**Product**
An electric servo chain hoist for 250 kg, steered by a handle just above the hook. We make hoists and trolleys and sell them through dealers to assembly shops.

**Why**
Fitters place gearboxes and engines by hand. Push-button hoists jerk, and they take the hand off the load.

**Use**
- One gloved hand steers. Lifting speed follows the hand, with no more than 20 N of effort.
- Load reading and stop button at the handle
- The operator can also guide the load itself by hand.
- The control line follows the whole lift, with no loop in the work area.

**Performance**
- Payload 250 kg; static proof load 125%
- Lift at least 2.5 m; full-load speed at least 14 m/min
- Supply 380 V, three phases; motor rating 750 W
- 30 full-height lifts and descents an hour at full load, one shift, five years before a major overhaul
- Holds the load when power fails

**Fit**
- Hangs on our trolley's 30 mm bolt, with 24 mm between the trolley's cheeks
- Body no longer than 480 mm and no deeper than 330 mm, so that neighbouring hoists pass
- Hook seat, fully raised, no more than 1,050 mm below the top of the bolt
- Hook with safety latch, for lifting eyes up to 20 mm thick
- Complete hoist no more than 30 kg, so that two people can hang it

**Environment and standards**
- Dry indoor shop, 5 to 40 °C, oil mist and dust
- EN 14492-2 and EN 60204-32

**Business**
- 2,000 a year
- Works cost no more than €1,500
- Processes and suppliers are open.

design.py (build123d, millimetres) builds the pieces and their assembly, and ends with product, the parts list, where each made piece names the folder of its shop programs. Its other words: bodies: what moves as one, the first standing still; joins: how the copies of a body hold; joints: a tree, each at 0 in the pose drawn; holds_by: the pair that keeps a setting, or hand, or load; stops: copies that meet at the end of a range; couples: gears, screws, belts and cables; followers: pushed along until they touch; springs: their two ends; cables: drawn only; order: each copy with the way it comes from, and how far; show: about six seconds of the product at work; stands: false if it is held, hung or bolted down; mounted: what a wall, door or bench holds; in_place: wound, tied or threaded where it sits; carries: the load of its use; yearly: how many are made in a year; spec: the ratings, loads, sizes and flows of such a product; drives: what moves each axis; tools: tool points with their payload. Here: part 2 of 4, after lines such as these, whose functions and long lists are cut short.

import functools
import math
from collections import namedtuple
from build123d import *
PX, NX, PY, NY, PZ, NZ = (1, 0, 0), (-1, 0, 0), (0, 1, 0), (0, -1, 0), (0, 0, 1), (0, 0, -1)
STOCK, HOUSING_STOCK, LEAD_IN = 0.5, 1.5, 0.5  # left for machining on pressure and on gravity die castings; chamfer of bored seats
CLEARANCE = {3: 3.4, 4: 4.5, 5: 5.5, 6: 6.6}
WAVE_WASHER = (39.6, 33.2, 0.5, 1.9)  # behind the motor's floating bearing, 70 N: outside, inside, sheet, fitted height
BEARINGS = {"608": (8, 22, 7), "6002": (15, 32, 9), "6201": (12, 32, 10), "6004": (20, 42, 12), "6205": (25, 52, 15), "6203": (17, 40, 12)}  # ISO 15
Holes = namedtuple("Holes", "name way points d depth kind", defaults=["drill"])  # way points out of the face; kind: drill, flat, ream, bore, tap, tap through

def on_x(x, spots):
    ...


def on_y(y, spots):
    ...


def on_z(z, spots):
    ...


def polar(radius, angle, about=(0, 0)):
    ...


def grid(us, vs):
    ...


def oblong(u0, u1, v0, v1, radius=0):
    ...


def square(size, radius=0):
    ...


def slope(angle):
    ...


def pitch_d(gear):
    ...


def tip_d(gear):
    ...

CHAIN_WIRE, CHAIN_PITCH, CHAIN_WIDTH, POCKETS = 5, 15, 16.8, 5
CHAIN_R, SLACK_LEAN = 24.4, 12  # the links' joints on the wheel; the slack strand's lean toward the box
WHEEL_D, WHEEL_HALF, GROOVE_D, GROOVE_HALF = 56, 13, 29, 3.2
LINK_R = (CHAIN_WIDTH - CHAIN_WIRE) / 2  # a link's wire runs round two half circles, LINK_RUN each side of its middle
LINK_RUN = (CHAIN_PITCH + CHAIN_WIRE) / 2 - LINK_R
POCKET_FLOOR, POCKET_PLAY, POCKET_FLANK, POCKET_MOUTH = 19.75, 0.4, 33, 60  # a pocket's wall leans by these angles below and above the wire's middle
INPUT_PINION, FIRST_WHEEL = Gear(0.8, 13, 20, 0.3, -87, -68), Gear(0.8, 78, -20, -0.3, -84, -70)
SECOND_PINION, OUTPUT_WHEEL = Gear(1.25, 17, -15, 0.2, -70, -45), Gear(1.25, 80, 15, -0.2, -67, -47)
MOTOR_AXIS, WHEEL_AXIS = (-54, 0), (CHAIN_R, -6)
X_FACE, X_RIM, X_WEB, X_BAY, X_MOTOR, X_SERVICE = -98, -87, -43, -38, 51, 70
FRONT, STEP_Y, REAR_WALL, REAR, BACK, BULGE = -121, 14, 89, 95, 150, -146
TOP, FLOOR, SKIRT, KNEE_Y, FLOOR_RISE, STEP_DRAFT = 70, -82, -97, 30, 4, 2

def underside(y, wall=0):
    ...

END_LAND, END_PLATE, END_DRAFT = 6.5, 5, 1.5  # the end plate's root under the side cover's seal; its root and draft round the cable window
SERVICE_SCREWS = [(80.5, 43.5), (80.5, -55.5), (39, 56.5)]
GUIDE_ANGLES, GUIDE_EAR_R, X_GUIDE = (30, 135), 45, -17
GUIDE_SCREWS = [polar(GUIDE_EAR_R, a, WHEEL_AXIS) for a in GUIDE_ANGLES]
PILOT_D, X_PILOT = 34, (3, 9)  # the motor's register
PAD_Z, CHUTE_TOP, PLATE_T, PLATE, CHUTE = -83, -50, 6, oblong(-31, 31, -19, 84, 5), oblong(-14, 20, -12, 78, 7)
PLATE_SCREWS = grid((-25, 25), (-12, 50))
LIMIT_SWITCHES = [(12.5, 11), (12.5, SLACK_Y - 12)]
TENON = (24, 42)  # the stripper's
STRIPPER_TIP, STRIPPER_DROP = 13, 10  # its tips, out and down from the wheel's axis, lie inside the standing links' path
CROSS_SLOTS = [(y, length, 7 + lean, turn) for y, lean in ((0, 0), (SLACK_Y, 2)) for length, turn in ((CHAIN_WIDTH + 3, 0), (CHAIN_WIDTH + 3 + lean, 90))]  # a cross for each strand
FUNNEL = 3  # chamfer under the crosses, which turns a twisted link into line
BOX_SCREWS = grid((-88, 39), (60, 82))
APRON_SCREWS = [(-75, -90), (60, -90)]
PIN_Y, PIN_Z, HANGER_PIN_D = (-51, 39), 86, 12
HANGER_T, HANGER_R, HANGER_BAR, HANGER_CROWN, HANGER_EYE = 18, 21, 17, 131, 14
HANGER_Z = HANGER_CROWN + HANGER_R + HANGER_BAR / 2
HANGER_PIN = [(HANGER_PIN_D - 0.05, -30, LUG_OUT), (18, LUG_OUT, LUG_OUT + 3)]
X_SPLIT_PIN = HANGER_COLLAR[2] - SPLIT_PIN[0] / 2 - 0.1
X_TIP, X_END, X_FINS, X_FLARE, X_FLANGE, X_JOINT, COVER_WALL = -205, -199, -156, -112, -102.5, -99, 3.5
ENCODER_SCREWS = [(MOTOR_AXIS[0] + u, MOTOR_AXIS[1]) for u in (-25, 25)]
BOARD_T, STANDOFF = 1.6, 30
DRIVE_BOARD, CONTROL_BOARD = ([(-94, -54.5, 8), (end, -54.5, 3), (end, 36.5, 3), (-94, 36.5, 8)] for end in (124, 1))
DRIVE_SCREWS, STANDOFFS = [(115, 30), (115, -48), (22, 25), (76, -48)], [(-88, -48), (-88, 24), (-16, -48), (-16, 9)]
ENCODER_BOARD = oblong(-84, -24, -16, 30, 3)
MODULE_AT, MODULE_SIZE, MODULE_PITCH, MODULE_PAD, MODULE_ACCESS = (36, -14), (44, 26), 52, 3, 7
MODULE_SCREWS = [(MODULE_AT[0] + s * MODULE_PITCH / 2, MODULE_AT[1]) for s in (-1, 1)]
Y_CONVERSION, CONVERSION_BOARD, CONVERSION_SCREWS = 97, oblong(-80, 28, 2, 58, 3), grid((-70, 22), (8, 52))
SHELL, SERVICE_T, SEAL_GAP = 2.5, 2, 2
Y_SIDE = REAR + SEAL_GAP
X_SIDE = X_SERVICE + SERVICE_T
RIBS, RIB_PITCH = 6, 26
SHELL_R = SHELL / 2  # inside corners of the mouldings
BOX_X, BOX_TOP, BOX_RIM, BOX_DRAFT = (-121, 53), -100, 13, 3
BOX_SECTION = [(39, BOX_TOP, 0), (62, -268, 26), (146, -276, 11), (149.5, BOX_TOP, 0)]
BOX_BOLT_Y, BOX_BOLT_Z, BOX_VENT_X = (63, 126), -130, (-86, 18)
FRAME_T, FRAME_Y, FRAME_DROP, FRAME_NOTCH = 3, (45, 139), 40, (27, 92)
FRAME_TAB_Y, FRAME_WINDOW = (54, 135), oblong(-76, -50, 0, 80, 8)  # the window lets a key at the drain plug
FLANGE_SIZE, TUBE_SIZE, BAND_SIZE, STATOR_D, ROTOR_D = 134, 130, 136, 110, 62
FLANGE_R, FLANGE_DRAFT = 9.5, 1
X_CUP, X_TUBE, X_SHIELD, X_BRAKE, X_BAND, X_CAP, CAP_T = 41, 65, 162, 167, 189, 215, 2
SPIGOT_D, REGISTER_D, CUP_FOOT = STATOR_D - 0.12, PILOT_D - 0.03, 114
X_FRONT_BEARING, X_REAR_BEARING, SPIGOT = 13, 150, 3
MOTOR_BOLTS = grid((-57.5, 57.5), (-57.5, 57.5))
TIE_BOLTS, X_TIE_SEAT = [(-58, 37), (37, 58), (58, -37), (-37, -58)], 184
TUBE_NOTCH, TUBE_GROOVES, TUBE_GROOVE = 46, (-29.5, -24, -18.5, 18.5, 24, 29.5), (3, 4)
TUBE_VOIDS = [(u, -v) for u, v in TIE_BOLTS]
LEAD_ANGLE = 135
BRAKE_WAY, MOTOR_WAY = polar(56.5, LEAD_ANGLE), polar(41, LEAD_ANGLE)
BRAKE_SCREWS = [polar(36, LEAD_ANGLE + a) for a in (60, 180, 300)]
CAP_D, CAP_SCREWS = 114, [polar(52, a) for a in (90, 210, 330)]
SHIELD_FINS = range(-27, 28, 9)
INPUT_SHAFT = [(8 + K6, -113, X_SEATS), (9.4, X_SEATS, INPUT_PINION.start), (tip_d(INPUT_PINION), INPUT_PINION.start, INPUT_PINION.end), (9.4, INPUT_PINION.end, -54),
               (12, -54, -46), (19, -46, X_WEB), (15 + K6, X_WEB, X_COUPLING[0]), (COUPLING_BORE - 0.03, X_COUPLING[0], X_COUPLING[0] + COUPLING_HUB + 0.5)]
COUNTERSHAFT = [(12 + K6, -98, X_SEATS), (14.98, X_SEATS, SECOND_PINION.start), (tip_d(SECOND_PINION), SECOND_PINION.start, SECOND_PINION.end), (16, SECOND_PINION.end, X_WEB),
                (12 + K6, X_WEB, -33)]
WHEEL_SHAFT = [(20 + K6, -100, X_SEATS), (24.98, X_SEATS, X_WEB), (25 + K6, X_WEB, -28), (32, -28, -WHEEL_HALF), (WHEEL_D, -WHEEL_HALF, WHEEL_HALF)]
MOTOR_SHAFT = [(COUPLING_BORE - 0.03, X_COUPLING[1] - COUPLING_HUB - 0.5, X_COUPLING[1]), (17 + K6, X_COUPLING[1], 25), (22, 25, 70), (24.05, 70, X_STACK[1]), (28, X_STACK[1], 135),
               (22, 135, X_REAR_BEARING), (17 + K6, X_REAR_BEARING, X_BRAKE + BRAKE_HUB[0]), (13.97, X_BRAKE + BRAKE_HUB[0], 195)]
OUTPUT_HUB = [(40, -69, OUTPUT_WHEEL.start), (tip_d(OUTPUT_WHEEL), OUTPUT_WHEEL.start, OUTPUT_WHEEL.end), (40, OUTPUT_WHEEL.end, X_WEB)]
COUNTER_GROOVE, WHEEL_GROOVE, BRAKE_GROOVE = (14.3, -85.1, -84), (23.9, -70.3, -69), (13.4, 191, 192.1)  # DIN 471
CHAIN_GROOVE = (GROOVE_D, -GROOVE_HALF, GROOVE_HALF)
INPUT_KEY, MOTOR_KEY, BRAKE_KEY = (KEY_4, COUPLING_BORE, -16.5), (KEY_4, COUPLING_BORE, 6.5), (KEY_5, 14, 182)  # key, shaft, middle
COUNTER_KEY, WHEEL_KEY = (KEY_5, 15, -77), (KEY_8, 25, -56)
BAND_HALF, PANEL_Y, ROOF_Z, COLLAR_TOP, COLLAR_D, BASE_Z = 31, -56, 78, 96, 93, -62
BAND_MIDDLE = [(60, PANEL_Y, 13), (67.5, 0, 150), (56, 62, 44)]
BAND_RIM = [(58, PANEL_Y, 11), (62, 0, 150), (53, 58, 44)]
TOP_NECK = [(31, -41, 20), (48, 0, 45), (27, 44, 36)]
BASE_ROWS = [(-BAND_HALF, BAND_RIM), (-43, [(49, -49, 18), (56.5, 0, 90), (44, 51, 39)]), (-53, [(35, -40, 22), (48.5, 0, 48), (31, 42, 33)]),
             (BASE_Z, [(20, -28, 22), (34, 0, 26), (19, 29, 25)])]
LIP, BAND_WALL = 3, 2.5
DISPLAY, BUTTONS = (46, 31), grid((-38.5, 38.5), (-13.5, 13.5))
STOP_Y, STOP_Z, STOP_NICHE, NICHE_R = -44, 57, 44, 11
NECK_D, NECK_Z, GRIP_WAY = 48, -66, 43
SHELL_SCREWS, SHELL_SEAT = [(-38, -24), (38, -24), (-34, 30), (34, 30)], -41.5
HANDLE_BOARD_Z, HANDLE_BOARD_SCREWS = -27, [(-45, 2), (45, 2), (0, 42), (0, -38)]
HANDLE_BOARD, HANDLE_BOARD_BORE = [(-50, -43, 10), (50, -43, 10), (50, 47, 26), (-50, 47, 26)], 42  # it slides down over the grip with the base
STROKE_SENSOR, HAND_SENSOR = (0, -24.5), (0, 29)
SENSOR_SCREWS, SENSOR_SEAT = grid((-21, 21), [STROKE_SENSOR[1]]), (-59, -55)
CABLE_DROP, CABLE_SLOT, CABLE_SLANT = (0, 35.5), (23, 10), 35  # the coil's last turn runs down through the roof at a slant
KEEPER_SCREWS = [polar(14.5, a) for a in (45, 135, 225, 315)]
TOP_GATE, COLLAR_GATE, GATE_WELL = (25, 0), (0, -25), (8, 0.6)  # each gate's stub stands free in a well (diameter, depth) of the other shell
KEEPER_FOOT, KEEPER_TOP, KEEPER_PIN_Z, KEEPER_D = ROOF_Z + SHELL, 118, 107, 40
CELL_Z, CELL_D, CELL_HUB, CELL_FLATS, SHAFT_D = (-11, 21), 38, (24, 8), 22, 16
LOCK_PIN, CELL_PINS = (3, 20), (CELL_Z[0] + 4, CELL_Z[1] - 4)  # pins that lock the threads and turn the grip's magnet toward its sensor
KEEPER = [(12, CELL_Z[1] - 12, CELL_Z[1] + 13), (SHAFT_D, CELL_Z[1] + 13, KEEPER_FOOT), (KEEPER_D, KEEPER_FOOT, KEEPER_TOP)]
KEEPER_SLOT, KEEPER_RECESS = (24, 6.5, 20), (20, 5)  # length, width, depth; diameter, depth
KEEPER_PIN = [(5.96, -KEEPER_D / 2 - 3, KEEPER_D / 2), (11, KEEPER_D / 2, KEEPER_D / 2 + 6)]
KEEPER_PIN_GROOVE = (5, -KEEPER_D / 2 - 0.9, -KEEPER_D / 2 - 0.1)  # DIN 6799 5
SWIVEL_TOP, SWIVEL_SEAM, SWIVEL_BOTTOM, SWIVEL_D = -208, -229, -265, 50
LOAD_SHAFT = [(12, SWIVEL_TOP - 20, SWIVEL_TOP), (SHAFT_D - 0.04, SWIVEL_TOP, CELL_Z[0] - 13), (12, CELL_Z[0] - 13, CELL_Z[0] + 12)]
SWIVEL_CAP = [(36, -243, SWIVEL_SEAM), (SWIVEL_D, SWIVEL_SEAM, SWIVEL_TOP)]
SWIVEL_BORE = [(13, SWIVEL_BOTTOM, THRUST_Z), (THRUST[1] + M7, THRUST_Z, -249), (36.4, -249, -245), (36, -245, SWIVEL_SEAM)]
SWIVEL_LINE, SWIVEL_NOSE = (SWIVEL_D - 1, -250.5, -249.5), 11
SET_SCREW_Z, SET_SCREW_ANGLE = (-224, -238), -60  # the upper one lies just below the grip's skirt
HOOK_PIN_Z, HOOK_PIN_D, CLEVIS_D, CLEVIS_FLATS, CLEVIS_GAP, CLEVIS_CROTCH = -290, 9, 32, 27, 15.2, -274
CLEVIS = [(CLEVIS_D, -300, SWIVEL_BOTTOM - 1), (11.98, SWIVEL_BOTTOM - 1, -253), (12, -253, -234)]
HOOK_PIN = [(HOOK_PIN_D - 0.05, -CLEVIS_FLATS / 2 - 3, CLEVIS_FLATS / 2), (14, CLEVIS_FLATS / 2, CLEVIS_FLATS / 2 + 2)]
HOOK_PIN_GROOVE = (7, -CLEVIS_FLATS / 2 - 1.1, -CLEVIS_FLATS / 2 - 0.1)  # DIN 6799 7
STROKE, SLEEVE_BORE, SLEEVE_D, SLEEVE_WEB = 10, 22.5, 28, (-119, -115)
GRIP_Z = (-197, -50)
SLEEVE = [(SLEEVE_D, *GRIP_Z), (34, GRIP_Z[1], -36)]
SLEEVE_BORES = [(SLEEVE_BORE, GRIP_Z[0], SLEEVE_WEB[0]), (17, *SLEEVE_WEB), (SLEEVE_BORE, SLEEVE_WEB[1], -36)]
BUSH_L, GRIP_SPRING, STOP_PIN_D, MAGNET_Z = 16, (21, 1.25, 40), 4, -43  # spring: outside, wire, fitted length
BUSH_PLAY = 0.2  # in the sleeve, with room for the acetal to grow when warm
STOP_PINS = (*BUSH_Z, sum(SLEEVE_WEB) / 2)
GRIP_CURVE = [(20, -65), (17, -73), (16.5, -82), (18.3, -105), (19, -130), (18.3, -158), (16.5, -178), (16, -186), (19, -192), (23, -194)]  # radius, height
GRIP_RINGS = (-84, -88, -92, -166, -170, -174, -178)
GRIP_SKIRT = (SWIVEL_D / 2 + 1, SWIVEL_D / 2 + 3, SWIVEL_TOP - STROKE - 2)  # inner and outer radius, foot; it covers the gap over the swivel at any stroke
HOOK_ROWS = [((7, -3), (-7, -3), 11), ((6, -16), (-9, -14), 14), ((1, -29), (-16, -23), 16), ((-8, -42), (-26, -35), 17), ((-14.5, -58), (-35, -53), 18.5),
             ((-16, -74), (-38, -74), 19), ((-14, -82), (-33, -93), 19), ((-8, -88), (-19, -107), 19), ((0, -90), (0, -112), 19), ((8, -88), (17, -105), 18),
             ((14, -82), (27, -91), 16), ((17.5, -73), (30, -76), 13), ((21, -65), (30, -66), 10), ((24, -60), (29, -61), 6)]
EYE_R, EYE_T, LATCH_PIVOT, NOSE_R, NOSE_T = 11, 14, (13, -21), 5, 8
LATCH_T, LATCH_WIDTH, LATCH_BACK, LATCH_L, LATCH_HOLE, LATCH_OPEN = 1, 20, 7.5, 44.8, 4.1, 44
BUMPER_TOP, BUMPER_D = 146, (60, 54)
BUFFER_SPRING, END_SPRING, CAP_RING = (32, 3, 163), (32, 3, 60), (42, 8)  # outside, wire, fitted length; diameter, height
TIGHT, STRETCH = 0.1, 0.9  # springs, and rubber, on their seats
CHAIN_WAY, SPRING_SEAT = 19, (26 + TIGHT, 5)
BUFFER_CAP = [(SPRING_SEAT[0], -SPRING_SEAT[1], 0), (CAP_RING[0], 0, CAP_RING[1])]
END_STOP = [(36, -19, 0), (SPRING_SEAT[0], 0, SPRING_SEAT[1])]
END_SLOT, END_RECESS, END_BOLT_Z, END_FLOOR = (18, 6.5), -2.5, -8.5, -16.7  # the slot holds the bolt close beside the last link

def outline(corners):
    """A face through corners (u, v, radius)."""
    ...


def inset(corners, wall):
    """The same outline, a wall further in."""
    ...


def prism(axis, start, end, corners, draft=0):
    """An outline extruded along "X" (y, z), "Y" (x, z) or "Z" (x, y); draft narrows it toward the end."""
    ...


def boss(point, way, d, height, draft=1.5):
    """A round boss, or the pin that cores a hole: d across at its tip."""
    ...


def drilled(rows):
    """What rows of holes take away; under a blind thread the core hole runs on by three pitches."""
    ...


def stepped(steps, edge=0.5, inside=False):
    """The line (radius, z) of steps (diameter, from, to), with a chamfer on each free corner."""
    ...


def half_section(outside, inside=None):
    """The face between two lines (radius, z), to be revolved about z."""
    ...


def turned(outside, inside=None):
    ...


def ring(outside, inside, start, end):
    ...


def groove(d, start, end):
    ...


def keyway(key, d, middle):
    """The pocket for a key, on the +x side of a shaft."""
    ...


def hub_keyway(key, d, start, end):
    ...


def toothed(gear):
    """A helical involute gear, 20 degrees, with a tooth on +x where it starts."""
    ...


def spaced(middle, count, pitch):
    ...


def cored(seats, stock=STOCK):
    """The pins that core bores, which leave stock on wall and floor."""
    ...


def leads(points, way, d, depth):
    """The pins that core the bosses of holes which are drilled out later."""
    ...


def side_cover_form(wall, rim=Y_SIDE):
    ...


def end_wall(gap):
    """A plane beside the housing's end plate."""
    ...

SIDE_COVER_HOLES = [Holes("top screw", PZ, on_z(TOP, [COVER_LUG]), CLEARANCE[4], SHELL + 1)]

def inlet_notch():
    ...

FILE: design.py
def side_cover_moulding():
    with BuildPart() as cover:
        add(side_cover_form(0))
        add(prism("Y", Y_SIDE, Y_SIDE + SHELL, oblong(X_FACE + END_LAND + 3, X_SERVICE - 4.5, SKIRT + 0.5, FLOOR + SHELL - 0.2, 2), 2))  # apron for the two lower screws
        fillet(cover.edges().filter_by(Axis.X).sort_by_distance((0, Y_SIDE + SHELL, FLOOR))[0], SHELL_R)
        for x in spaced((X_FLANGE + X_SIDE) / 2, RIBS, RIB_PITCH):
            add(prism("Y", BACK, BACK + 1, oblong(x - 1.5, x + 1.5, FLOOR + 9, -24, 1), 15))
        add(side_cover_form(SHELL), mode=Mode.SUBTRACT)
        split(bisect_by=end_wall(SEAL_GAP))
        add(inlet_notch(), mode=Mode.SUBTRACT)
        add([boss(p, NY, CLEARANCE[4], SHELL) for p in on_y(Y_SIDE + SHELL, APRON_SCREWS)], mode=Mode.SUBTRACT)
    return cover.part


def make_side_cover():
    with BuildPart() as cover:
        add(side_cover_moulding())
        add(drilled(SIDE_COVER_HOLES), mode=Mode.SUBTRACT)
    return cover.part


def make_service_cover():
    with BuildPart() as cover:
        with BuildSketch():
            add(outline([(STEP_Y + 1, underside(STEP_Y + 1), 2), (KNEE_Y, FLOOR, 0), (REAR - 0.5, FLOOR, 2), (REAR - 0.5, TOP, 2), (STEP_Y + 1, TOP, 2)]))
            with Locations(*SERVICE_SCREWS):
                Circle(CLEARANCE[4] / 2, mode=Mode.SUBTRACT)
        extrude(amount=SERVICE_T)
    return cover.part


HANGER_HOLES = [Holes("pins", PZ, on_z(HANGER_T / 2, grid(PIN_Y, [PIN_Z - HANGER_Z])), HANGER_PIN_D + 0.2, HANGER_T)]


def hanger_forging():
    """Lies flat, about the middle of its crown: its x and y are the body's y and z."""
    def leg(side, y):
        lean, foot, shoulder = 12, PIN_Z - HANGER_EYE, PIN_Z + HANGER_EYE
        flank = lambda r, z: side * (r / math.cos(math.radians(lean)) + (HANGER_CROWN - z) * slope(lean))
        outer, toe = HANGER_R + HANGER_BAR, y + side * HANGER_EYE
        return [(flank(outer, HANGER_CROWN + outer), HANGER_CROWN + outer, outer - 0.5), (flank(outer, shoulder + 4), shoulder + 4, 10), (toe, shoulder - 6, 11), (toe, foot, 12),
                (flank(HANGER_R, foot) - side * 5, foot, 9), (flank(HANGER_R, shoulder), shoulder, 30), (flank(HANGER_R, HANGER_CROWN + HANGER_R), HANGER_CROWN + HANGER_R, HANGER_R - 0.5)]
    with BuildPart() as forging:
        add(prism("Z", 0, HANGER_T / 2, [(y, z - HANGER_Z, radius) for y, z, radius in leg(-1, PIN_Y[0]) + leg(1, PIN_Y[1])[::-1]], 6))
        fillet(forging.faces().sort_by(Axis.Z)[-1].edges(), 2.5)
        mirror(about=Plane.XY)
    return forging.part


def make_hanger():
    with BuildPart() as hanger:
        add(hanger_forging())
        add(drilled(HANGER_HOLES), mode=Mode.SUBTRACT)
    return hanger.part


def headed_pin(steps, clip_groove):
    with BuildPart() as pin:
        revolve(half_section(stepped(steps)), Axis.Z)
        add(groove(*clip_groove), mode=Mode.SUBTRACT)
    return pin.part


HANGER_PIN_HOLES = [Holes("split pin", PY, [(0, HANGER_PIN_D / 2, X_SPLIT_PIN)], 3.2, HANGER_PIN_D)]


def make_hanger_pin():
    with BuildPart() as pin:
        revolve(half_section(stepped(HANGER_PIN)), Axis.Z)
        add(drilled(HANGER_PIN_HOLES), mode=Mode.SUBTRACT)
    return pin.part


def box_end(side, wall):
    """The plane of one of the box's leaning ends, a wall inside its skin; its z points outward."""
    return Plane((BOX_X[side > 0] - side * (1 + wall), 0, BOX_TOP), PY, (side, 0, -slope(BOX_DRAFT)))


def box_bolt_places(wall):
    drop = BOX_TOP - BOX_BOLT_Z
    return [(box_end(side, 0).origin + Vector(-side * drop * slope(BOX_DRAFT), y, -drop) - box_end(side, 0).z_dir * wall, box_end(side, 0).z_dir) for side in (-1, 1) for y in BOX_BOLT_Y]


def box_form(wall):
    section = inset(BOX_SECTION, wall)
    for k, lower in ((0, 1), (3, 2)):  # the mouth stays at its height
        (y, z, _), (y1, z1, _) = section[k], section[lower]
        section[k] = (y + (y1 - y) * (BOX_TOP - z) / (z1 - z), BOX_TOP, 0)
    with BuildPart() as form:
        add(prism("X", BOX_X[0] - 5, BOX_X[1] + 5, section))
        for side in (-1, 1):
            split(bisect_by=box_end(side, wall), keep=Keep.BOTTOM)
        ends = form.faces().sort_by(Axis.X)
        fillet([e for face in (ends[0], ends[-1]) for e in face.edges().sort_by(Axis.Z)[:-1]], 8 - wall)
    return form.part


BOX_HOLES = [Holes("frame screw", tuple(way), [tuple(at)], CLEARANCE[5], SHELL + 2) for at, way in box_bolt_places(-1)] + [
    Holes("front vents", NY, on_y(BOX_SECTION[0][0] + 3, grid(BOX_VENT_X, [BOX_BOLT_Z])), 5.5, 6),
    Holes("rear vents", PY, on_y(BACK, grid(BOX_VENT_X, [BOX_BOLT_Z])), 5.5, 6),
]


def chain_box_moulding():
    with BuildPart() as box:
        add(box_form(-1))
        split(bisect_by=Plane.XY.offset(BOX_TOP - BOX_RIM))
        add(box_form(0))
        for x in spaced(sum(BOX_X) / 2, RIBS, RIB_PITCH):
            for side in (-1, 1):
                add(prism("X", x, x + side * 2.2, inset(BOX_SECTION, -0.9), 30))
        split(bisect_by=Plane.XY.offset(BOX_TOP), keep=Keep.BOTTOM)
        add(box_form(SHELL), mode=Mode.SUBTRACT)
    return box.part


def make_chain_box():
    with BuildPart() as box:
        add(chain_box_moulding())
        add(drilled(BOX_HOLES), mode=Mode.SUBTRACT)
    return box.part


FRAME_HOLES = [Holes("box nut", tuple(way), [tuple(at)], 6.4, FRAME_T + 1) for at, way in box_bolt_places(SHELL - 0.2)] + [
    Holes("housing screws", PZ, on_z(SKIRT, BOX_SCREWS), CLEARANCE[5], FRAME_T)]


def frame_edge(side, z, wall=0):
    """The x of the outer face of one of the box frame's tabs."""
    return box_end(side, SHELL + 0.05 + wall).origin.X + side * (z - BOX_TOP) * slope(BOX_DRAFT)


def make_box_frame():
    def end(side):
        low = SKIRT - FRAME_DROP
        inner = low + FRAME_T * slope(BOX_DRAFT)
        return [(frame_edge(side, SKIRT), SKIRT, 2 * FRAME_T), (frame_edge(side, low), low, 0), (frame_edge(side, inner, FRAME_T), inner, 0),
                (frame_edge(side, BOX_TOP, FRAME_T), BOX_TOP, FRAME_T)]
    with BuildPart() as frame:
        add(prism("Y", *FRAME_TAB_Y, end(-1) + end(1)[::-1]))
        add(prism("Z", BOX_TOP, SKIRT, frame_deck()))
        for cutout in frame_cutouts():
            add(prism("Z", BOX_TOP, SKIRT, cutout), mode=Mode.SUBTRACT)
        add(drilled(FRAME_HOLES), mode=Mode.SUBTRACT)
    return frame.part


def frame_deck():
    return oblong(frame_edge(-1, SKIRT) + 7, frame_edge(1, SKIRT) - 7, *FRAME_Y, 2)


def frame_cutouts():
    return [FRAME_WINDOW, oblong(-FRAME_NOTCH[0], FRAME_NOTCH[0], 0, FRAME_NOTCH[1], 12)]


# ---- Motor

MOTOR_FLANGE_SEATS = [Holes("6203 seat", PZ, [(0, 0, X_FRONT_BEARING + 13)], 40, 13, "bore")]
MOTOR_FLANGE_HOLES = MOTOR_FLANGE_SEATS + [
    Holes("shaft way", NZ, [(0, 0, X_PILOT[0])], 27, X_FRONT_BEARING - X_PILOT[0] + 1, "flat"),
    Holes("motor bolts", PZ, on_z(X_TUBE, MOTOR_BOLTS), CLEARANCE[6], X_TUBE - X_MOTOR),
    Holes("tie bolts", PZ, on_z(X_TUBE, TIE_BOLTS), 6, X_TUBE - X_MOTOR, "tap through"),
    Holes("brake lead", PZ, on_z(X_TUBE + SPIGOT, [polar(59, LEAD_ANGLE)]), 6, SPIGOT + 6, "flat"),
    Holes("motor leads", NZ, on_z(X_CUP, [MOTOR_WAY]), 10, 5),
]


def wall_boss(spot, start, end):
    """A bolt's boss in one of the motor's ends, drawn out to meet the wall."""
    u, v = ((w - 6.5 - 2 * (w < -STATOR_D / 2), w + 6.5 + 2 * (w > STATOR_D / 2)) for w in spot)
    return prism("Z", start, end, oblong(*u, *v, 6.4), 1.5)


def motor_flange_casting():
    face, back = X_MOTOR - STOCK, X_TUBE + STOCK
    with BuildPart() as casting:
        add(prism("Z", back, face, square(FLANGE_SIZE, FLANGE_R), FLANGE_DRAFT))
        add(prism("Z", face, X_TUBE - 4.5, square(FLANGE_SIZE - 8, 5), 3), mode=Mode.SUBTRACT)
        add([wall_boss(spot, back, face) for spot in MOTOR_BOLTS + TIE_BOLTS])
        add(leads(on_z(back, MOTOR_BOLTS), NZ, 5.4, 12) + leads(on_z(back, TIE_BOLTS), NZ, 4, 12), mode=Mode.SUBTRACT)
        add(boss((0, 0, back), NZ, 110, back - X_CUP))  # cup round the end winding
        add(boss((0, 0, X_CUP), NZ, 50, X_CUP - X_PILOT[1] - 1))
        add(boss((0, 0, X_PILOT[1] + 1), NZ, PILOT_D + 2 * STOCK, X_PILOT[1] + 1 - X_PILOT[0]))
        add(boss((0, 0, back), PZ, STATOR_D + 2 * STOCK, SPIGOT - STOCK, 3))
        add(boss((0, 0, X_TUBE + SPIGOT), NZ, 103, X_TUBE + SPIGOT - X_CUP - 4), mode=Mode.SUBTRACT)
        add(boss((0, 0, X_CUP + 4), NZ, 43.4, X_CUP + 4 - X_FRONT_BEARING - 13), mode=Mode.SUBTRACT)
        add(cored(MOTOR_FLANGE_SEATS), mode=Mode.SUBTRACT)
        add(boss((0, 0, X_FRONT_BEARING + 1), NZ, 25, X_FRONT_BEARING - X_PILOT[0] - 3, 3), mode=Mode.SUBTRACT)
    return casting.part


def make_motor_flange():
    with BuildPart() as flange:
        add(motor_flange_casting())
        add(ring(200, SPIGOT_D, X_TUBE, X_TUBE + SPIGOT), mode=Mode.SUBTRACT)
        add(ring(200, CUP_FOOT, X_MOTOR - 1, X_MOTOR), mode=Mode.SUBTRACT)
        add(ring(60, REGISTER_D, X_PILOT[0], X_PILOT[1] + 1), mode=Mode.SUBTRACT)
        add(drilled(MOTOR_FLANGE_HOLES), mode=Mode.SUBTRACT)
    return flange.part


def tube_section(bore):
    """The extrusion: a square with hollow corners for the bolt heads and six grooves on each side."""
    half, (width, depth) = TUBE_SIZE / 2, TUBE_GROOVE
    side = [(half, -TUBE_NOTCH, 2)]
    for v in TUBE_GROOVES:
        side += [(half, v - width / 2, 0.5), (half - depth, v - width / 2, 1), (half - depth, v + width / 2, 1), (half, v + width / 2, 0.5)]
    side += [(half, TUBE_NOTCH, 2), (TUBE_NOTCH, TUBE_NOTCH, 9)]
    corners = []
    for _ in range(4):
        corners += side
        side = [(-v, u, r) for u, v, r in side]
    with BuildSketch() as section:
        add(outline(corners))
        Circle(bore / 2, mode=Mode.SUBTRACT)
        with Locations(*TIE_BOLTS, *TUBE_VOIDS):
            Circle(3.5, mode=Mode.SUBTRACT)
        with Locations(BRAKE_WAY):
            Circle(5, mode=Mode.SUBTRACT)
    return section.face()


def make_motor_tube():
    with BuildPart() as tube:
        extrude(Pos(0, 0, X_TUBE) * tube_section(STATOR_D), X_SHIELD - X_TUBE, dir=PZ)
        chamfer([edge for edge in tube.edges().filter_by(GeomType.CIRCLE) if edge.radius > STATOR_D / 2 - 1], LEAD_IN)
    return tube.part


REAR_SHIELD_SEATS = [Holes("6203 seat", NZ, [(0, 0, X_REAR_BEARING)], 40, BEARINGS["6203"][2] + WAVE_WASHER[3], "bore")]
REAR_SHIELD_HOLES = REAR_SHIELD_SEATS + [
    Holes("shaft way", NZ, [(0, 0, X_REAR_BEARING + REAR_SHIELD_SEATS[0].depth)], 32, 4.5, "flat"),
    Holes("tie bolts", NZ, on_z(X_SHIELD, TIE_BOLTS), CLEARANCE[6], X_BAND - X_SHIELD),
    Holes("brake lead", NZ, on_z(X_SHIELD - SPIGOT, [BRAKE_WAY]), 9, 26, "flat"),
    Holes("brake screws", NZ, on_z(X_SHIELD - 4, BRAKE_SCREWS), 4, X_BRAKE - X_SHIELD + 4, "tap through"),
    Holes("tie bolt seats", PZ, on_z(X_BAND, TIE_BOLTS), 11, X_BAND - X_TIE_SEAT, "flat"),
    Holes("cap screws", PZ, on_z(X_CAP, CAP_SCREWS), 4, 10, "tap"),
]


@functools.cache
def shield_fin(v, root, tip):
    with BuildPart() as fin:
        loft([Pos(0, 0, X_BAND) * outline(oblong(root, BAND_SIZE / 2 - 1.5, v - 2.5, v + 2.5, 1)), Pos(0, 0, X_CAP - 2) * outline(oblong(root + 0.8, tip, v - 1.6, v + 1.6, 1))], ruled=True)
    return fin.part


def rear_shield_casting():
    face = X_SHIELD - STOCK
    with BuildPart() as casting:
        add(prism("Z", X_BAND, face, square(BAND_SIZE, 16), 1))
        add(prism("Z", face, X_BAND - 4, square(BAND_SIZE - 7, 12), 2), mode=Mode.SUBTRACT)
        add(boss((0, 0, X_BAND), NZ, 115, X_BAND - face))
        add([boss((*BRAKE_WAY, X_BAND), NZ, 12.5, X_BAND - face), *(wall_boss(spot, X_BAND, face) for spot in TIE_BOLTS)])
        add(leads(on_z(face, TIE_BOLTS), PZ, 5.3, 19), mode=Mode.SUBTRACT)
        add(boss((0, 0, X_BAND), PZ, CAP_D + 1, X_CAP - X_BAND))
        fins = [shield_fin(v, math.sqrt(54 ** 2 - (abs(v) + 3) ** 2), 61) for v in SHIELD_FINS]
        fins += [shield_fin(TUBE_NOTCH, 44.5, 58), shield_fin(-TUBE_NOTCH, 44.5, 58), Rot(0, 0, 45) * shield_fin(0, 54, 65.5)]  # each corner's fork
        add([Rot(0, 0, angle) * fin for angle in (0, 90, 180, 270) for fin in fins])
        add(boss((0, 0, X_CAP), NZ, 107, X_CAP - X_BRAKE, 1), mode=Mode.SUBTRACT)  # the brake's room
        add([boss(p, PZ, 8, X_CAP - X_BRAKE, 1) for p in on_z(X_BRAKE, CAP_SCREWS)])
        add(boss((0, 0, face), NZ, STATOR_D + 2 * STOCK, SPIGOT - STOCK, 3))
        add(boss((0, 0, X_SHIELD - SPIGOT), PZ, 103, SPIGOT, 5), mode=Mode.SUBTRACT)
        add(boss((0, 0, X_SHIELD), NZ, 49, X_SHIELD - X_REAR_BEARING))
        add([boss(p, NZ, 9, 4, 5) for p in on_z(X_SHIELD, BRAKE_SCREWS)])
        add(cored(REAR_SHIELD_SEATS), mode=Mode.SUBTRACT)
    return casting.part


def make_rear_shield():
    with BuildPart() as shield:
        add(rear_shield_casting())
        add(ring(200, SPIGOT_D, X_SHIELD - SPIGOT, X_SHIELD), mode=Mode.SUBTRACT)
        add(drilled(REAR_SHIELD_HOLES), mode=Mode.SUBTRACT)
    return shield.part


def make_motor_cap():
    with BuildPart() as cap:
        with BuildSketch():
            Circle(CAP_D / 2)
            with Locations(*CAP_SCREWS):
                Circle(CLEARANCE[4] / 2, mode=Mode.SUBTRACT)
            for radius, length in ((14, 14), (22, 24), (30, 28), (38, 24)):  # a cross of vents over the brake
                with PolarLocations(radius, 4):
                    SlotOverall(length, 3.5, rotation=90, mode=Mode.SUBTRACT)
        extrude(amount=CAP_T)
    return cap.part


def make_motor_shaft():
    with BuildPart() as shaft:
        revolve(half_section(stepped(MOTOR_SHAFT)), Axis.Z)
        add([groove(*BRAKE_GROOVE), keyway(*MOTOR_KEY), keyway(*BRAKE_KEY)], mode=Mode.SUBTRACT)
    return shaft.part


def through(d, steps):
    """One bore from end to end of steps."""
    return [(d, steps[0][1], steps[-1][2])]


# ---- Gearing and chain drive

def pinion_shaft(steps, gear):
    with BuildPart() as shaft:
        add(toothed(gear))
        for part in ([s for s in steps if s[2] <= gear.start], [s for s in steps if s[1] >= gear.end]):
            line = [(r, z) for r, z in stepped(steps) if part[0][1] <= z <= part[-1][2] and (r < pitch_d(gear) / 2 or z not in (gear.start, gear.end))]
            revolve(half_section(line), Axis.Z)
    return shaft.part


def make_input_shaft():
    with BuildPart() as shaft:
        add(pinion_shaft(INPUT_SHAFT, INPUT_PINION))
        add(keyway(*INPUT_KEY), mode=Mode.SUBTRACT)
    return shaft.part


def make_countershaft():
    with BuildPart() as shaft:
        add(pinion_shaft(COUNTERSHAFT, SECOND_PINION))
        add([groove(*COUNTER_GROOVE), keyway(*COUNTER_KEY)], mode=Mode.SUBTRACT)
    return shaft.part


FIRST_BLANK = [(tip_d(FIRST_WHEEL), FIRST_WHEEL.start, FIRST_WHEEL.end)]


def make_first_wheel():
    with BuildPart() as wheel:
        add(toothed(FIRST_WHEEL))
        revolve(half_section(stepped(through(COUNTER_KEY[1], FIRST_BLANK), inside=True)), Axis.Z, mode=Mode.SUBTRACT)
        add(hub_keyway(*COUNTER_KEY[:2], FIRST_WHEEL.start, FIRST_WHEEL.end), mode=Mode.SUBTRACT)
    return wheel.part


OUTPUT_WHEEL_HOLES = [Holes("lightening holes", PZ, on_z(OUTPUT_WHEEL.end, [polar(33, 30 + 60 * k) for k in range(6)]), 18, OUTPUT_WHEEL.end - OUTPUT_WHEEL.start)]


def make_output_wheel():
    with BuildPart() as wheel:
        add(toothed(OUTPUT_WHEEL))
        revolve(half_section(stepped(through(OUTPUT_HUB[0][0], OUTPUT_HUB))), Axis.Z)
        revolve(half_section(stepped(through(WHEEL_KEY[1], OUTPUT_HUB), inside=True)), Axis.Z, mode=Mode.SUBTRACT)
        add([hub_keyway(*WHEEL_KEY[:2], OUTPUT_HUB[0][1], X_WEB), *drilled(OUTPUT_WHEEL_HOLES)], mode=Mode.SUBTRACT)
    return wheel.part


def link_pocket():
    """The bed of a lying link, about the link's middle: it follows the wire's curve, and opens out so that the next link swings in."""
    wire, run, top = CHAIN_WIRE / 2, LINK_RUN + POCKET_PLAY, WHEEL_D / 2 - POCKET_FLOOR - CHAIN_WIRE / 2 + 0.5
    waist = LINK_R + wire / math.cos(math.radians(POCKET_FLANK))
    wall = [(waist - wire * slope(POCKET_FLANK), -wire, wire), (waist, 0, 0), (waist + top * slope(POCKET_MOUTH), top, 0)]
    with BuildPart() as pocket:
        revolve(Plane.XZ.offset(-run) * outline([(0, -wire, 0), *wall, (0, top, 0)]), Axis((0, run, 0), PZ), 180)
        mirror(about=Plane.XZ)
        add(prism("Y", -run, run, wall + [(-u, v, radius) for u, v, radius in wall[::-1]]))
    return pocket.part


def make_chain_wheel():
    pocket = Plane((POCKET_FLOOR + CHAIN_WIRE / 2, 0, 0), PZ, PX) * link_pocket()
    with BuildPart() as wheel:
        revolve(half_section(stepped(WHEEL_SHAFT)), Axis.Z)
        add([groove(*CHAIN_GROOVE), groove(*WHEEL_GROOVE), keyway(*WHEEL_KEY)], mode=Mode.SUBTRACT)
        for k in range(POCKETS):
            add(pocket, rotation=(0, 0, k * 360 / POCKETS), mode=Mode.SUBTRACT)
    return wheel.part


def slack_side(radius, z):
    """The y of a line that runs beside the slack strand, at a radius from the wheel's axis."""
    return WHEEL_AXIS[0] + radius / math.cos(math.radians(SLACK_LEAN)) + (WHEEL_AXIS[1] - z) * slope(SLACK_LEAN)


def arch(radius, half, foot):
    """Follows the chain up one strand, over the wheel and down the other."""
    start, end = polar(radius, 180, WHEEL_AXIS), polar(radius, SLACK_LEAN, WHEEL_AXIS)
    with BuildPart() as solid:
        with BuildSketch(Plane.YZ):
            with BuildLine():
                ThreePointArc(start, polar(radius, 90, WHEEL_AXIS), end)
                Polyline(end, (slack_side(radius, foot), foot), (start[0], foot), start)
            make_face()
        extrude(amount=half, both=True)
    return solid.part


GUIDE_FOOT, GUIDE_EAR = -68, 17
GUIDE_WAYS = [(29, 20), (34.5, 3.5)]  # radius and half width over the lying and the standing links
GUIDE_HOLES = [Holes("screws", PX, on_x(X_GUIDE + GUIDE_EAR, GUIDE_SCREWS), CLEARANCE[5], GUIDE_EAR)]

def chain_guide_casting():
    with BuildPart() as guide:
        add([arch(32.5, WHEEL_HALF, GUIDE_FOOT), arch(38, 7, GUIDE_FOOT)])
        for angle in GUIDE_ANGLES:
            add(Pos(0, *WHEEL_AXIS) * Rot(angle, 0, 0) * prism("X", X_GUIDE, X_GUIDE + GUIDE_EAR, [(27, -7, 0), (GUIDE_EAR_R + 7, -7, 6), (GUIDE_EAR_R + 7, 7, 6), (27, 7, 0)]))
        add([arch(*way, GUIDE_FOOT - 1) for way in GUIDE_WAYS], mode=Mode.SUBTRACT)
    return guide.part


def make_chain_guide():
    with BuildPart() as guide:
        add(chain_guide_casting())
        add(drilled(GUIDE_HOLES), mode=Mode.SUBTRACT)
    return guide.part


GUIDE_PLATE_HOLES = [Holes("limit switches", PZ, on_z(PLATE_T, LIMIT_SWITCHES), 8, PLATE_T, "tap through"), Holes("screws", PZ, on_z(PLATE_T, PLATE_SCREWS), CLEARANCE[5], PLATE_T)]


def guide_plate_blank():
    with BuildSketch() as blank:
        add(outline(PLATE))
        for y, length, width, turn in CROSS_SLOTS:
            with Locations((0, y)):
                SlotOverall(length, width, rotation=turn, mode=Mode.SUBTRACT)
        with Locations((0, sum(TENON) / 2)):
            Rectangle(CHAIN_WIRE + 0.2, TENON[1] - TENON[0] + 0.2, mode=Mode.SUBTRACT)
    return blank.face()


def make_guide_plate():
    with BuildPart() as plate:
        extrude(guide_plate_blank(), PLATE_T, dir=PZ)
        for y, length, width, turn in CROSS_SLOTS:
            with BuildSketch(), Locations((0, y)):
                SlotOverall(length + 2 * FUNNEL, width + 2 * FUNNEL, rotation=turn)
            extrude(amount=FUNNEL + 0.5, taper=45, mode=Mode.SUBTRACT)
        add(drilled(GUIDE_PLATE_HOLES), mode=Mode.SUBTRACT)
    return plate.part


def make_stripper():  # stands in the wheel's groove and lifts the chain out
    reach, top, foot = CHAIN_R - 10, WHEEL_AXIS[1] - STRIPPER_DROP, PAD_Z - PLATE_T + 1
    with BuildPart() as stripper:
        with BuildSketch():
            add(outline([(WHEEL_AXIS[0] - STRIPPER_TIP, top, 0), (WHEEL_AXIS[0] - reach, PAD_Z, 0), (TENON[0], PAD_Z, 0), (TENON[0], foot, 0), (TENON[1], foot, 0), (TENON[1], PAD_Z, 0),
                         (slack_side(reach, PAD_Z), PAD_Z, 0), (slack_side(STRIPPER_TIP, top), top, 0)]))
            with Locations(WHEEL_AXIS):
                Circle(GROOVE_D / 2 + 0.7, mode=Mode.SUBTRACT)
        extrude(amount=CHAIN_WIRE)
    return stripper.part


def make_buffer_cap():
    with BuildPart() as cap:
        revolve(half_section(stepped(BUFFER_CAP), stepped(through(CHAIN_WAY, BUFFER_CAP), inside=True)), Axis.Z)
    return cap.part


END_STOP_HOLES = [Holes("cross bolt", PX, [(END_STOP[0][0] / 2, 0, END_BOLT_Z)], CLEARANCE[6], END_STOP[0][0])]


def make_end_stop():
    with BuildPart() as stop:
        revolve(half_section(stepped(END_STOP)), Axis.Z)
        add(boss((0, 0, END_RECESS), PZ, END_SLOT[0] + 1, SPRING_SEAT[1] - END_RECESS, 0), mode=Mode.SUBTRACT)  # room for the second link
        with BuildSketch(Plane.XY.offset(END_FLOOR)):
            SlotOverall(*END_SLOT, rotation=90)
        extrude(amount=END_RECESS - END_FLOOR, mode=Mode.SUBTRACT)
        add(drilled(END_STOP_HOLES), mode=Mode.SUBTRACT)
    return stop.part


def coil_spring(outside, wire, length):  # the room that its coils take
    return ring(outside, outside - 2 * wire, 0, length)


def make_buffer_spring():
    return coil_spring(*BUFFER_SPRING)


def make_end_spring():
    return coil_spring(*END_SPRING)


def bare_board(corners, screws):
    with BuildPart() as board:
        with BuildSketch():
            add(outline(corners))
            with Locations(*screws):
                Circle(1.6, mode=Mode.SUBTRACT)
        extrude(amount=BOARD_T)
    return board.part


def make_drive_board():
    with BuildPart() as board:
        add(bare_board(DRIVE_BOARD, DRIVE_SCREWS + STANDOFFS))
        with Locations(*MODULE_SCREWS):
            Hole(MODULE_ACCESS / 2)
    return board.part


def make_control_board():
    return bare_board(CONTROL_BOARD, STANDOFFS)


def make_conversion_board():
    return bare_board([(x, -z, r) for x, z, r in CONVERSION_BOARD], [(x, -z) for x, z in CONVERSION_SCREWS])


def make_encoder_board():
    return bare_board(ENCODER_BOARD, ENCODER_SCREWS)


# ---- Handle

def head_corners(half, wall=0):
    return inset(half + [(-x, y, r) for x, y, r in half[::-1]], wall)


def head_form(rows, ruled=False):
    """A solid through rows (height, section, wall)."""
    with BuildPart() as form:
        loft([Pos(0, 0, z) * outline(head_corners(half, wall)) for z, half, wall in rows], ruled=ruled)
    return form.part


DISPLAY_WINDOW = oblong(*spaced(0, 2, DISPLAY[0]), *spaced(0, 2, DISPLAY[1]), 2.5)
BAND_HOLES = [Holes("buttons", NY, on_y(PANEL_Y - 0.5, BUTTONS), 12.2, 5)]


def handle_band_casting():
    with BuildPart() as band:
        add(head_form([(-BAND_HALF, BAND_RIM, 0), (0, BAND_MIDDLE, 0), (BAND_HALF, BAND_RIM, 0)]))
        for side in (-1, 1):
            add(prism("Z", side * BAND_HALF, 0, head_corners(BAND_RIM, BAND_WALL), 1), mode=Mode.SUBTRACT)
    return band.part


def make_handle_band():
    with BuildPart() as band:
        add(handle_band_casting())
        add([prism("Y", PANEL_Y - 1, PANEL_Y + 5, DISPLAY_WINDOW), *drilled(BAND_HOLES)], mode=Mode.SUBTRACT)
    return band.part


def roof_pins(z, way):
    """The ways through the head's roof and the collar's floor: the keeper's stem, its screws and the cable."""
    slot = oblong(*spaced(CABLE_DROP[0], 2, CABLE_SLOT[0]), *spaced(CABLE_DROP[1], 2, CABLE_SLOT[1]), CABLE_SLOT[1] / 2 - 0.5)
    return [prism("Z", z, z + way[2] * (SHELL + 1), inset(slot, -0.1), 1.5),
            *(boss((*spot, z), way, d, SHELL + 1) for spot, d in [((0, 0), SHAFT_D + 1), *[(s, CLEARANCE[4]) for s in KEEPER_SCREWS]])]


def stop_niche(wall):
    """The flat-backed niche that the stop button sits in; it meets the leaning front in an arch."""
    half = STOP_NICHE / 2 + wall
    return prism("Z", ROOF_Z + 1, STOP_Z - 17 - wall, oblong(-half, half, PANEL_Y - 20, STOP_Y + wall + (ROOF_Z + 1 - STOP_Z) * slope(1), NICHE_R + wall), 1)


def hollow_post(spot, root, tip, d, hole):
    """A screw post that is cored down to the wall; d and hole are its sizes at the tip."""
    way, height = Vector(0, 0, math.copysign(1, tip - root)), abs(tip - root)
    return boss((*spot, root), way, d, height, 0.6) - boss((*spot, tip), -way, hole - 2 * height * slope(0.6), height, 0.6)


def handle_top_shell():
    lip = BAND_WALL + 0.2
    with BuildPart() as room:
        add(head_form([(BAND_HALF - LIP, BAND_RIM, lip + 1.5), (BAND_HALF + 4, BAND_RIM, lip + 1.7), (ROOF_Z - SHELL, TOP_NECK, 1.8)], ruled=True))
        fillet(room.faces().sort_by(Axis.Z)[-1].edges(), SHELL_R)
        add(stop_niche(SHELL), mode=Mode.SUBTRACT)
        add([hollow_post(spot, ROOF_Z, BAND_HALF, 8.5, 4.8) for spot in SHELL_SCREWS], mode=Mode.SUBTRACT)
    with BuildPart() as top:
        add(head_form([(BAND_HALF, BAND_RIM, 0), (ROOF_Z, TOP_NECK, 0)], ruled=True))
        add(prism("Z", BAND_HALF, BAND_HALF - LIP, head_corners(BAND_RIM, lip), 2))
        add(stop_niche(0), mode=Mode.SUBTRACT)
        add(room.part, mode=Mode.SUBTRACT)
        add([boss(p, PZ, 5, 6, 0) for p in on_z(BAND_HALF, SHELL_SCREWS)], mode=Mode.SUBTRACT)  # seats of the inserts
        add(boss((*COLLAR_GATE, ROOF_Z), NZ, *GATE_WELL, 45), mode=Mode.SUBTRACT)
    return top.part


STOP_WAY = (0, -math.cos(math.radians(1)), math.sin(math.radians(1)))
HANDLE_TOP_HOLES = [Holes("stop button", STOP_WAY, [(0, STOP_Y - 0.5, STOP_Z)], 16.2, SHELL + 1)]


def make_handle_top():
    with BuildPart() as top:
        add(handle_top_shell())
        add(roof_pins(ROOF_Z - SHELL - 1, PZ) + drilled(HANDLE_TOP_HOLES), mode=Mode.SUBTRACT)
    return top.part


def handle_collar_cup():
    with BuildPart() as collar:
        add(boss((0, 0, COLLAR_TOP), NZ, COLLAR_D - 1, COLLAR_TOP - ROOF_Z))
        fillet(collar.edges().sort_by(Axis.Z)[0], 2)
        add(boss((0, 0, COLLAR_TOP), NZ, COLLAR_D - 1 - 2 * SHELL, COLLAR_TOP - KEEPER_FOOT), mode=Mode.SUBTRACT)
        fillet(collar.faces().filter_by(Plane.XY).sort_by(Axis.Z)[1].edges(), SHELL_R)
        add(boss((*TOP_GATE, ROOF_Z), PZ, *GATE_WELL, 45), mode=Mode.SUBTRACT)
    return collar.part


def make_handle_collar():
    with BuildPart() as collar:
        add(handle_collar_cup())
        add(roof_pins(KEEPER_FOOT + 1, NZ), mode=Mode.SUBTRACT)
    return collar.part


def handle_base_shell():
    def on_screw_well(edge):
        return any(math.dist(spot, tuple(edge @ 0.5)[:2]) < 7 for spot in SHELL_SCREWS)
    lip, rim = BAND_WALL + 0.2, -BAND_HALF
    with BuildPart() as room:
        add(head_form([(rim - 1, BAND_RIM, lip + 1.6), (*BASE_ROWS[1], 3.4), (*BASE_ROWS[2], 4.2), (BASE_Z + SHELL, BASE_ROWS[3][1], 0.8)]))
        add(head_form([(rim + LIP, BAND_RIM, lip + 1.5), (rim - 1, BAND_RIM, lip + 1.6)], ruled=True))
        add([boss(p, PZ, 12.5, SHELL_SEAT + SHELL - BASE_Z, 1) for p in on_z(BASE_Z, SHELL_SCREWS)], mode=Mode.SUBTRACT)
        fillet(room.edges(Select.LAST).filter_by(GeomType.BSPLINE).filter_by(on_screw_well), SHELL_R)
        add([hollow_post(spot, BASE_Z, HANDLE_BOARD_Z, 6, 2.3) for spot in HANDLE_BOARD_SCREWS], mode=Mode.SUBTRACT)
        add(boss((*HAND_SENSOR, BASE_Z), PZ, 12, 12, 1), mode=Mode.SUBTRACT)
        add([boss(p, PZ, 8, SENSOR_SEAT[1] - BASE_Z, 1) for p in on_z(BASE_Z, SENSOR_SCREWS)], mode=Mode.SUBTRACT)
    with BuildPart() as base:
        add(head_form([(z, half, 0) for z, half in BASE_ROWS]))
        add(prism("Z", rim, rim + LIP, head_corners(BAND_RIM, lip), 2))
        add(boss((0, 0, BASE_Z), NZ, NECK_D, BASE_Z - NECK_Z, 3))  # ring round the grip
        fillet(base.faces().filter_by(Plane.XY).sort_by(Axis.Z)[1].inner_wires()[0].edges(), SHELL_R)
        add(room.part, mode=Mode.SUBTRACT)
        add([hollow_post(spot, rim + LIP, HANDLE_BOARD_Z, 6, 2.3) for spot in HANDLE_BOARD_SCREWS])
        add([boss(p, PZ, 8, SHELL_SEAT - BASE_Z, 1) for p in on_z(BASE_Z, SHELL_SCREWS)], mode=Mode.SUBTRACT)
        add([boss(p, PZ, 6.2, SENSOR_SEAT[0] - BASE_Z, 3) for p in on_z(BASE_Z, SENSOR_SCREWS)], mode=Mode.SUBTRACT)
    return base.part


def base_pins():
    """The ways through the base: grip, hand sensor and screws."""
    return [boss((0, 0, BASE_Z + SHELL + 1), NZ, GRIP_WAY, BASE_Z + SHELL + 1 - NECK_Z), boss((*HAND_SENSOR, BASE_Z + 13), NZ, 8.1, 13.5, 0.6),
            *[boss(p, NZ, CLEARANCE[3], SENSOR_SEAT[1] + 1 - SENSOR_SEAT[0]) for p in on_z(SENSOR_SEAT[1] + 1, SENSOR_SCREWS)],
            *[boss(p, NZ, CLEARANCE[4], SHELL + 1) for p in on_z(SHELL_SEAT + SHELL + 1, SHELL_SCREWS)]]


def make_handle_base():
    with BuildPart() as base:
        add(handle_base_shell())
        add(base_pins(), mode=Mode.SUBTRACT)
    return base.part


def make_handle_board():
    with BuildPart() as board:
        add(bare_board(HANDLE_BOARD, HANDLE_BOARD_SCREWS))
        Hole(HANDLE_BOARD_BORE / 2)
        with Locations(*SHELL_SCREWS):
            Hole(3.2)
    return board.part


KEEPER_HOLES = [
    Holes("room for the second link", PZ, [(0, 0, KEEPER_TOP)], *KEEPER_RECESS, "flat"),
    Holes("chain pin", NY, [(0, -KEEPER_D / 2, KEEPER_PIN_Z)], 6, KEEPER_D, "ream"),
    Holes("locking pin", PX, [(KEEPER[0][0] / 2, 0, CELL_PINS[1])], LOCK_PIN[0], KEEPER[0][0], "ream"),
    Holes("head screws", NZ, on_z(KEEPER_FOOT, KEEPER_SCREWS), 4, 9, "tap"),
]


def make_keeper():
    with BuildPart() as keeper:
        revolve(half_section(stepped(KEEPER, 1)), Axis.Z)
        with BuildSketch(Plane.XY.offset(KEEPER_TOP)):
            SlotOverall(*KEEPER_SLOT[:2])
        extrude(amount=-KEEPER_SLOT[2], mode=Mode.SUBTRACT)
        add(drilled(KEEPER_HOLES), mode=Mode.SUBTRACT)
    return keeper.part


def make_keeper_pin():
    return headed_pin(KEEPER_PIN, KEEPER_PIN_GROOVE)


def make_bumper():
    """A rubber hood over the keeper, on which the buffer spring stands."""
    seat_top, bore = BUMPER_TOP + SPRING_SEAT[1], (KEEPER_D - STRETCH) / 2
    with BuildPart() as bumper:
        revolve(Plane.XZ * outline([(bore, KEEPER_FOOT, 0), (BUMPER_D[0] / 2, KEEPER_FOOT, 0), (BUMPER_D[1] / 2, BUMPER_TOP, 5), (SPRING_SEAT[0] / 2, BUMPER_TOP, 0),
                                    (SPRING_SEAT[0] / 2, seat_top, 1), (CHAIN_WAY / 2, seat_top, 0), (CHAIN_WAY / 2 + 1, KEEPER_TOP, 0), (bore, KEEPER_TOP, 0)]), Axis.Z)
        add(prism("Y", -BUMPER_D[0], BUMPER_D[0], [(-8, KEEPER_FOOT, 0), (8, KEEPER_FOOT, 0), (7, KEEPER_PIN_Z + 7, 6), (-7, KEEPER_PIN_Z + 7, 6)]), mode=Mode.SUBTRACT)
    return bumper.part


LOAD_SHAFT_HOLES = [
    Holes("stop pins", PX, [(SHAFT_D / 2, 0, z) for z in STOP_PINS], STOP_PIN_D, SHAFT_D, "ream"),
    Holes("locking pin", PX, [(LOAD_SHAFT[2][0] / 2, 0, CELL_PINS[0])], LOCK_PIN[0], LOAD_SHAFT[2][0], "ream"),
]


def make_load_shaft():
    with BuildPart() as shaft:
        revolve(half_section(stepped(LOAD_SHAFT, 0.8)), Axis.Z)
        add(drilled(LOAD_SHAFT_HOLES), mode=Mode.SUBTRACT)
    return shaft.part


BUSH = [(SLEEVE_BORE - BUSH_PLAY, -BUSH_L / 2, BUSH_L / 2)]
BUSH_HOLES = [Holes("stop pin", PX, [(SLEEVE_BORE / 2, 0, 0)], STOP_PIN_D + 0.1, SLEEVE_BORE)]


def make_slide_bush():
    with BuildPart() as bush:
        revolve(half_section(stepped(BUSH, 0.3), stepped(through(SHAFT_D, BUSH), 0.3, inside=True)), Axis.Z)
        add(drilled(BUSH_HOLES), mode=Mode.SUBTRACT)
    return bush.part


SLEEVE_HOLES = [Holes("magnet", NY, [(0, -SLEEVE[1][0] / 2, MAGNET_Z)], 6.1, 3, "flat")]
SLEEVE_SLOT = (2 * STROKE + STOP_PIN_D, STOP_PIN_D + 0.2)


def make_sleeve():
    with BuildPart() as sleeve:
        revolve(half_section(stepped(SLEEVE), stepped(SLEEVE_BORES, inside=True)), Axis.Z)
        with BuildSketch(Plane.YZ):
            with Locations(*grid([0], STOP_PINS)):
                SlotOverall(*SLEEVE_SLOT, rotation=90)
        extrude(amount=SLEEVE_D, both=True, mode=Mode.SUBTRACT)
        add(drilled(SLEEVE_HOLES), mode=Mode.SUBTRACT)
    return sleeve.part


def make_grip_spring():
    return coil_spring(*GRIP_SPRING)


def make_grip():
    top_r, bore = GRIP_CURVE[0][0], (SLEEVE_D - STRETCH) / 2
    inner, outer, foot = GRIP_SKIRT
    with BuildPart() as grip:
        with BuildSketch(Plane.XZ):
            with BuildLine():
                skin = Spline(*GRIP_CURVE)
                Polyline(GRIP_CURVE[-1], (outer, GRIP_Z[0] + 1), (outer, foot), (inner, foot), (inner, GRIP_Z[0]), (bore, GRIP_Z[0]), (bore, GRIP_Z[1]), (top_r, GRIP_Z[1]), GRIP_CURVE[0])
            make_face()
            with Locations(*[skin.find_intersection_points(Axis((0, z, 0), PX))[0] + Vector(0.4, 0) for z in GRIP_RINGS]):
                Circle(1, mode=Mode.SUBTRACT)
        revolve(axis=Axis.Z)
    return grip.part


SET_SCREW_WAY = (*polar(1, SET_SCREW_ANGLE), 0)
SWIVEL_CAP_BORE = [(24, SWIVEL_CAP[0][1], -232), (12, -232, SWIVEL_TOP - 3), (12.5, SWIVEL_TOP - 3, SWIVEL_TOP)]
SWIVEL_CAP_HOLES = [Holes("set screw", SET_SCREW_WAY, [(*polar(SWIVEL_D / 2, SET_SCREW_ANGLE), SET_SCREW_Z[0])], 6, 21, "tap through")]
SWIVEL_CUP_HOLES = [Holes("set screw", SET_SCREW_WAY, [(*polar(SWIVEL_D / 2, SET_SCREW_ANGLE), SET_SCREW_Z[1])], 6, 9, "tap through")]


def make_swivel_cap():
    with BuildPart() as cap:
        revolve(half_section(stepped(SWIVEL_CAP, 1), stepped(SWIVEL_CAP_BORE, 0, inside=True)), Axis.Z)
        add(drilled(SWIVEL_CAP_HOLES), mode=Mode.SUBTRACT)
    return cap.part


def make_swivel_cup():
    with BuildPart() as cup:
        add(boss((0, 0, SWIVEL_BOTTOM), PZ, SWIVEL_D, SWIVEL_SEAM - SWIVEL_BOTTOM, 0))
        fillet(cup.edges().sort_by(Axis.Z)[0], SWIVEL_NOSE)
        chamfer(cup.edges().sort_by(Axis.Z)[-1], 1)
        revolve(half_section(stepped(SWIVEL_BORE, 0)), Axis.Z, mode=Mode.SUBTRACT)
        add([groove(*SWIVEL_LINE), *drilled(SWIVEL_CUP_HOLES)], mode=Mode.SUBTRACT)
    return cup.part


CLEVIS_HOLES = [
    Holes("hook pin", PX, [(CLEVIS_FLATS / 2, 0, HOOK_PIN_Z)], HOOK_PIN_D, CLEVIS_FLATS, "ream"),
    # The nut's pin is driven in through the cup's set screw hole; the cap's skirt then shuts it in
    Holes("locking pin", SET_SCREW_WAY, [(*polar(CLEVIS[2][0] / 2, SET_SCREW_ANGLE), SET_SCREW_Z[1])], LOCK_PIN[0], CLEVIS[2][0], "ream"),
]


def make_clevis():
    with BuildPart() as clevis:
        revolve(half_section(stepped(CLEVIS, 1)), Axis.Z)
        add(prism("X", -CLEVIS_FLATS / 2, CLEVIS_FLATS / 2, oblong(-CLEVIS_D, CLEVIS_D, CLEVIS[0][1], 0)), mode=Mode.INTERSECT)
        add(prism("X", -CLEVIS_GAP / 2, CLEVIS_GAP / 2, oblong(-CLEVIS_D, CLEVIS_D, CLEVIS[0][1], CLEVIS_CROTCH)), mode=Mode.SUBTRACT)
        add(drilled(CLEVIS_HOLES), mode=Mode.SUBTRACT)
    return clevis.part


def make_hook_pin():
    return headed_pin(HOOK_PIN, HOOK_PIN_GROOVE)


HOOK_HOLES = [Holes("eye", PZ, [(0, 0, EYE_T / 2)], HOOK_PIN_D + 0.1, EYE_T), Holes("latch pivot", PZ, on_z(NOSE_T / 2, [LATCH_PIVOT]), 4.1, NOSE_T)]


def hook_forging():
    sections = []
    for inner, outer, thick in HOOK_ROWS:
        across = Vector(inner) - Vector(outer)
        with BuildSketch(Plane((Vector(inner) + Vector(outer)) / 2, PZ, Vector(PZ).cross(across))) as section:
            with BuildLine():
                Spline(*[(polar(thick / 2, a)[0], polar(across.length / 2, a)[1]) for a in range(0, 360, 30)], periodic=True)
            make_face()
        sections.append(section.sketch.face())
    with BuildPart() as nose:
        add(prism("Z", 0, NOSE_T / 2, oblong(-4, LATCH_PIVOT[0] + NOSE_R, *spaced(LATCH_PIVOT[1], 2, 2 * NOSE_R), NOSE_R - 0.2), 7))
        mirror(about=Plane.XY)
    with BuildPart() as hook:
        loft(sections)
        revolve(Plane.XZ * outline([(0, -EYE_T / 2, 0), (EYE_R - 1, -EYE_T / 2, 2), (EYE_R, 0, 0), (EYE_R - 1, EYE_T / 2, 2), (0, EYE_T / 2, 0)]), Axis.Z)
        add(nose.part)
    return hook.part


def make_hook():
    with BuildPart() as hook:
        add(hook_forging())
        add(drilled(HOOK_HOLES), mode=Mode.SUBTRACT)
    return hook.part


LATCH_CHEEK = [(LATCH_BACK, 4, 0), (-4.5, 4, 3), (-4.5, -6, 3), (2, -LATCH_L, 1), (LATCH_BACK, -LATCH_L, 0)]


def make_latch():
    """A channel about its pivot, lying as the hook does."""
    half, inner = LATCH_WIDTH / 2, LATCH_BACK - LATCH_T
    with BuildPart() as latch:
        add(prism("Y", -LATCH_L, 4, [(-5, -half, 0), (LATCH_BACK, -half, 2 * LATCH_T), (LATCH_BACK, half, 2 * LATCH_T), (-5, half, 0), (-5, half - LATCH_T, 0),
                                     (inner, half - LATCH_T, LATCH_T), (inner, LATCH_T - half, LATCH_T), (-5, LATCH_T - half, 0)]))
        add(prism("Z", -half, half, LATCH_CHEEK), mode=Mode.INTERSECT)
        Hole(LATCH_HOLE / 2)
    return latch.part


# ---- Bought parts

def hexagon(flats, start, end):
    return prism("Z", start, end, [(*polar(flats / math.sqrt(3), 60 * k), 0) for k in range(6)])


@functools.cache
def cap_screw(d, length):  # ISO 4762
    head, key = {3: (5.5, 2.5), 4: (7, 3), 5: (8.5, 4), 6: (10, 5)}[d]
    with BuildPart() as screw:
        add(turned([(0.38 * d, -length), (d / 2, 0.12 * d - length), (d / 2, 0), (head / 2, 0), (head / 2, 0.9 * d), (0.45 * head, d)]))
        add(hexagon(key, 0.45 * d, d), mode=Mode.SUBTRACT)
    return screw.part


@functools.cache
def button_screw(d, length):  # ISO 7380
    with BuildPart() as screw:
        add(turned([(0.38 * d, -length), (d / 2, 0.12 * d - length), (d / 2, 0), (0.95 * d, 0), (0.95 * d, 0.55 * d)]))
        fillet(screw.edges().sort_by(Axis.Z)[-1], 0.48 * d)
        add(hexagon(d / 2 + 0.5, 0.22 * d, d), mode=Mode.SUBTRACT)
    return screw.part


def set_screw(d, length):  # ISO 4026
    with BuildPart() as screw:
        add(turned(stepped([(d, -length, 0)], 0.6)))
        add(hexagon(d / 2, -2.5, 0), mode=Mode.SUBTRACT)
    return screw.part


@functools.cache
def nut(d, flats, height):
    with BuildPart() as part:
        add(hexagon(flats, 0, height))
        Hole(d / 2)
    return part.part
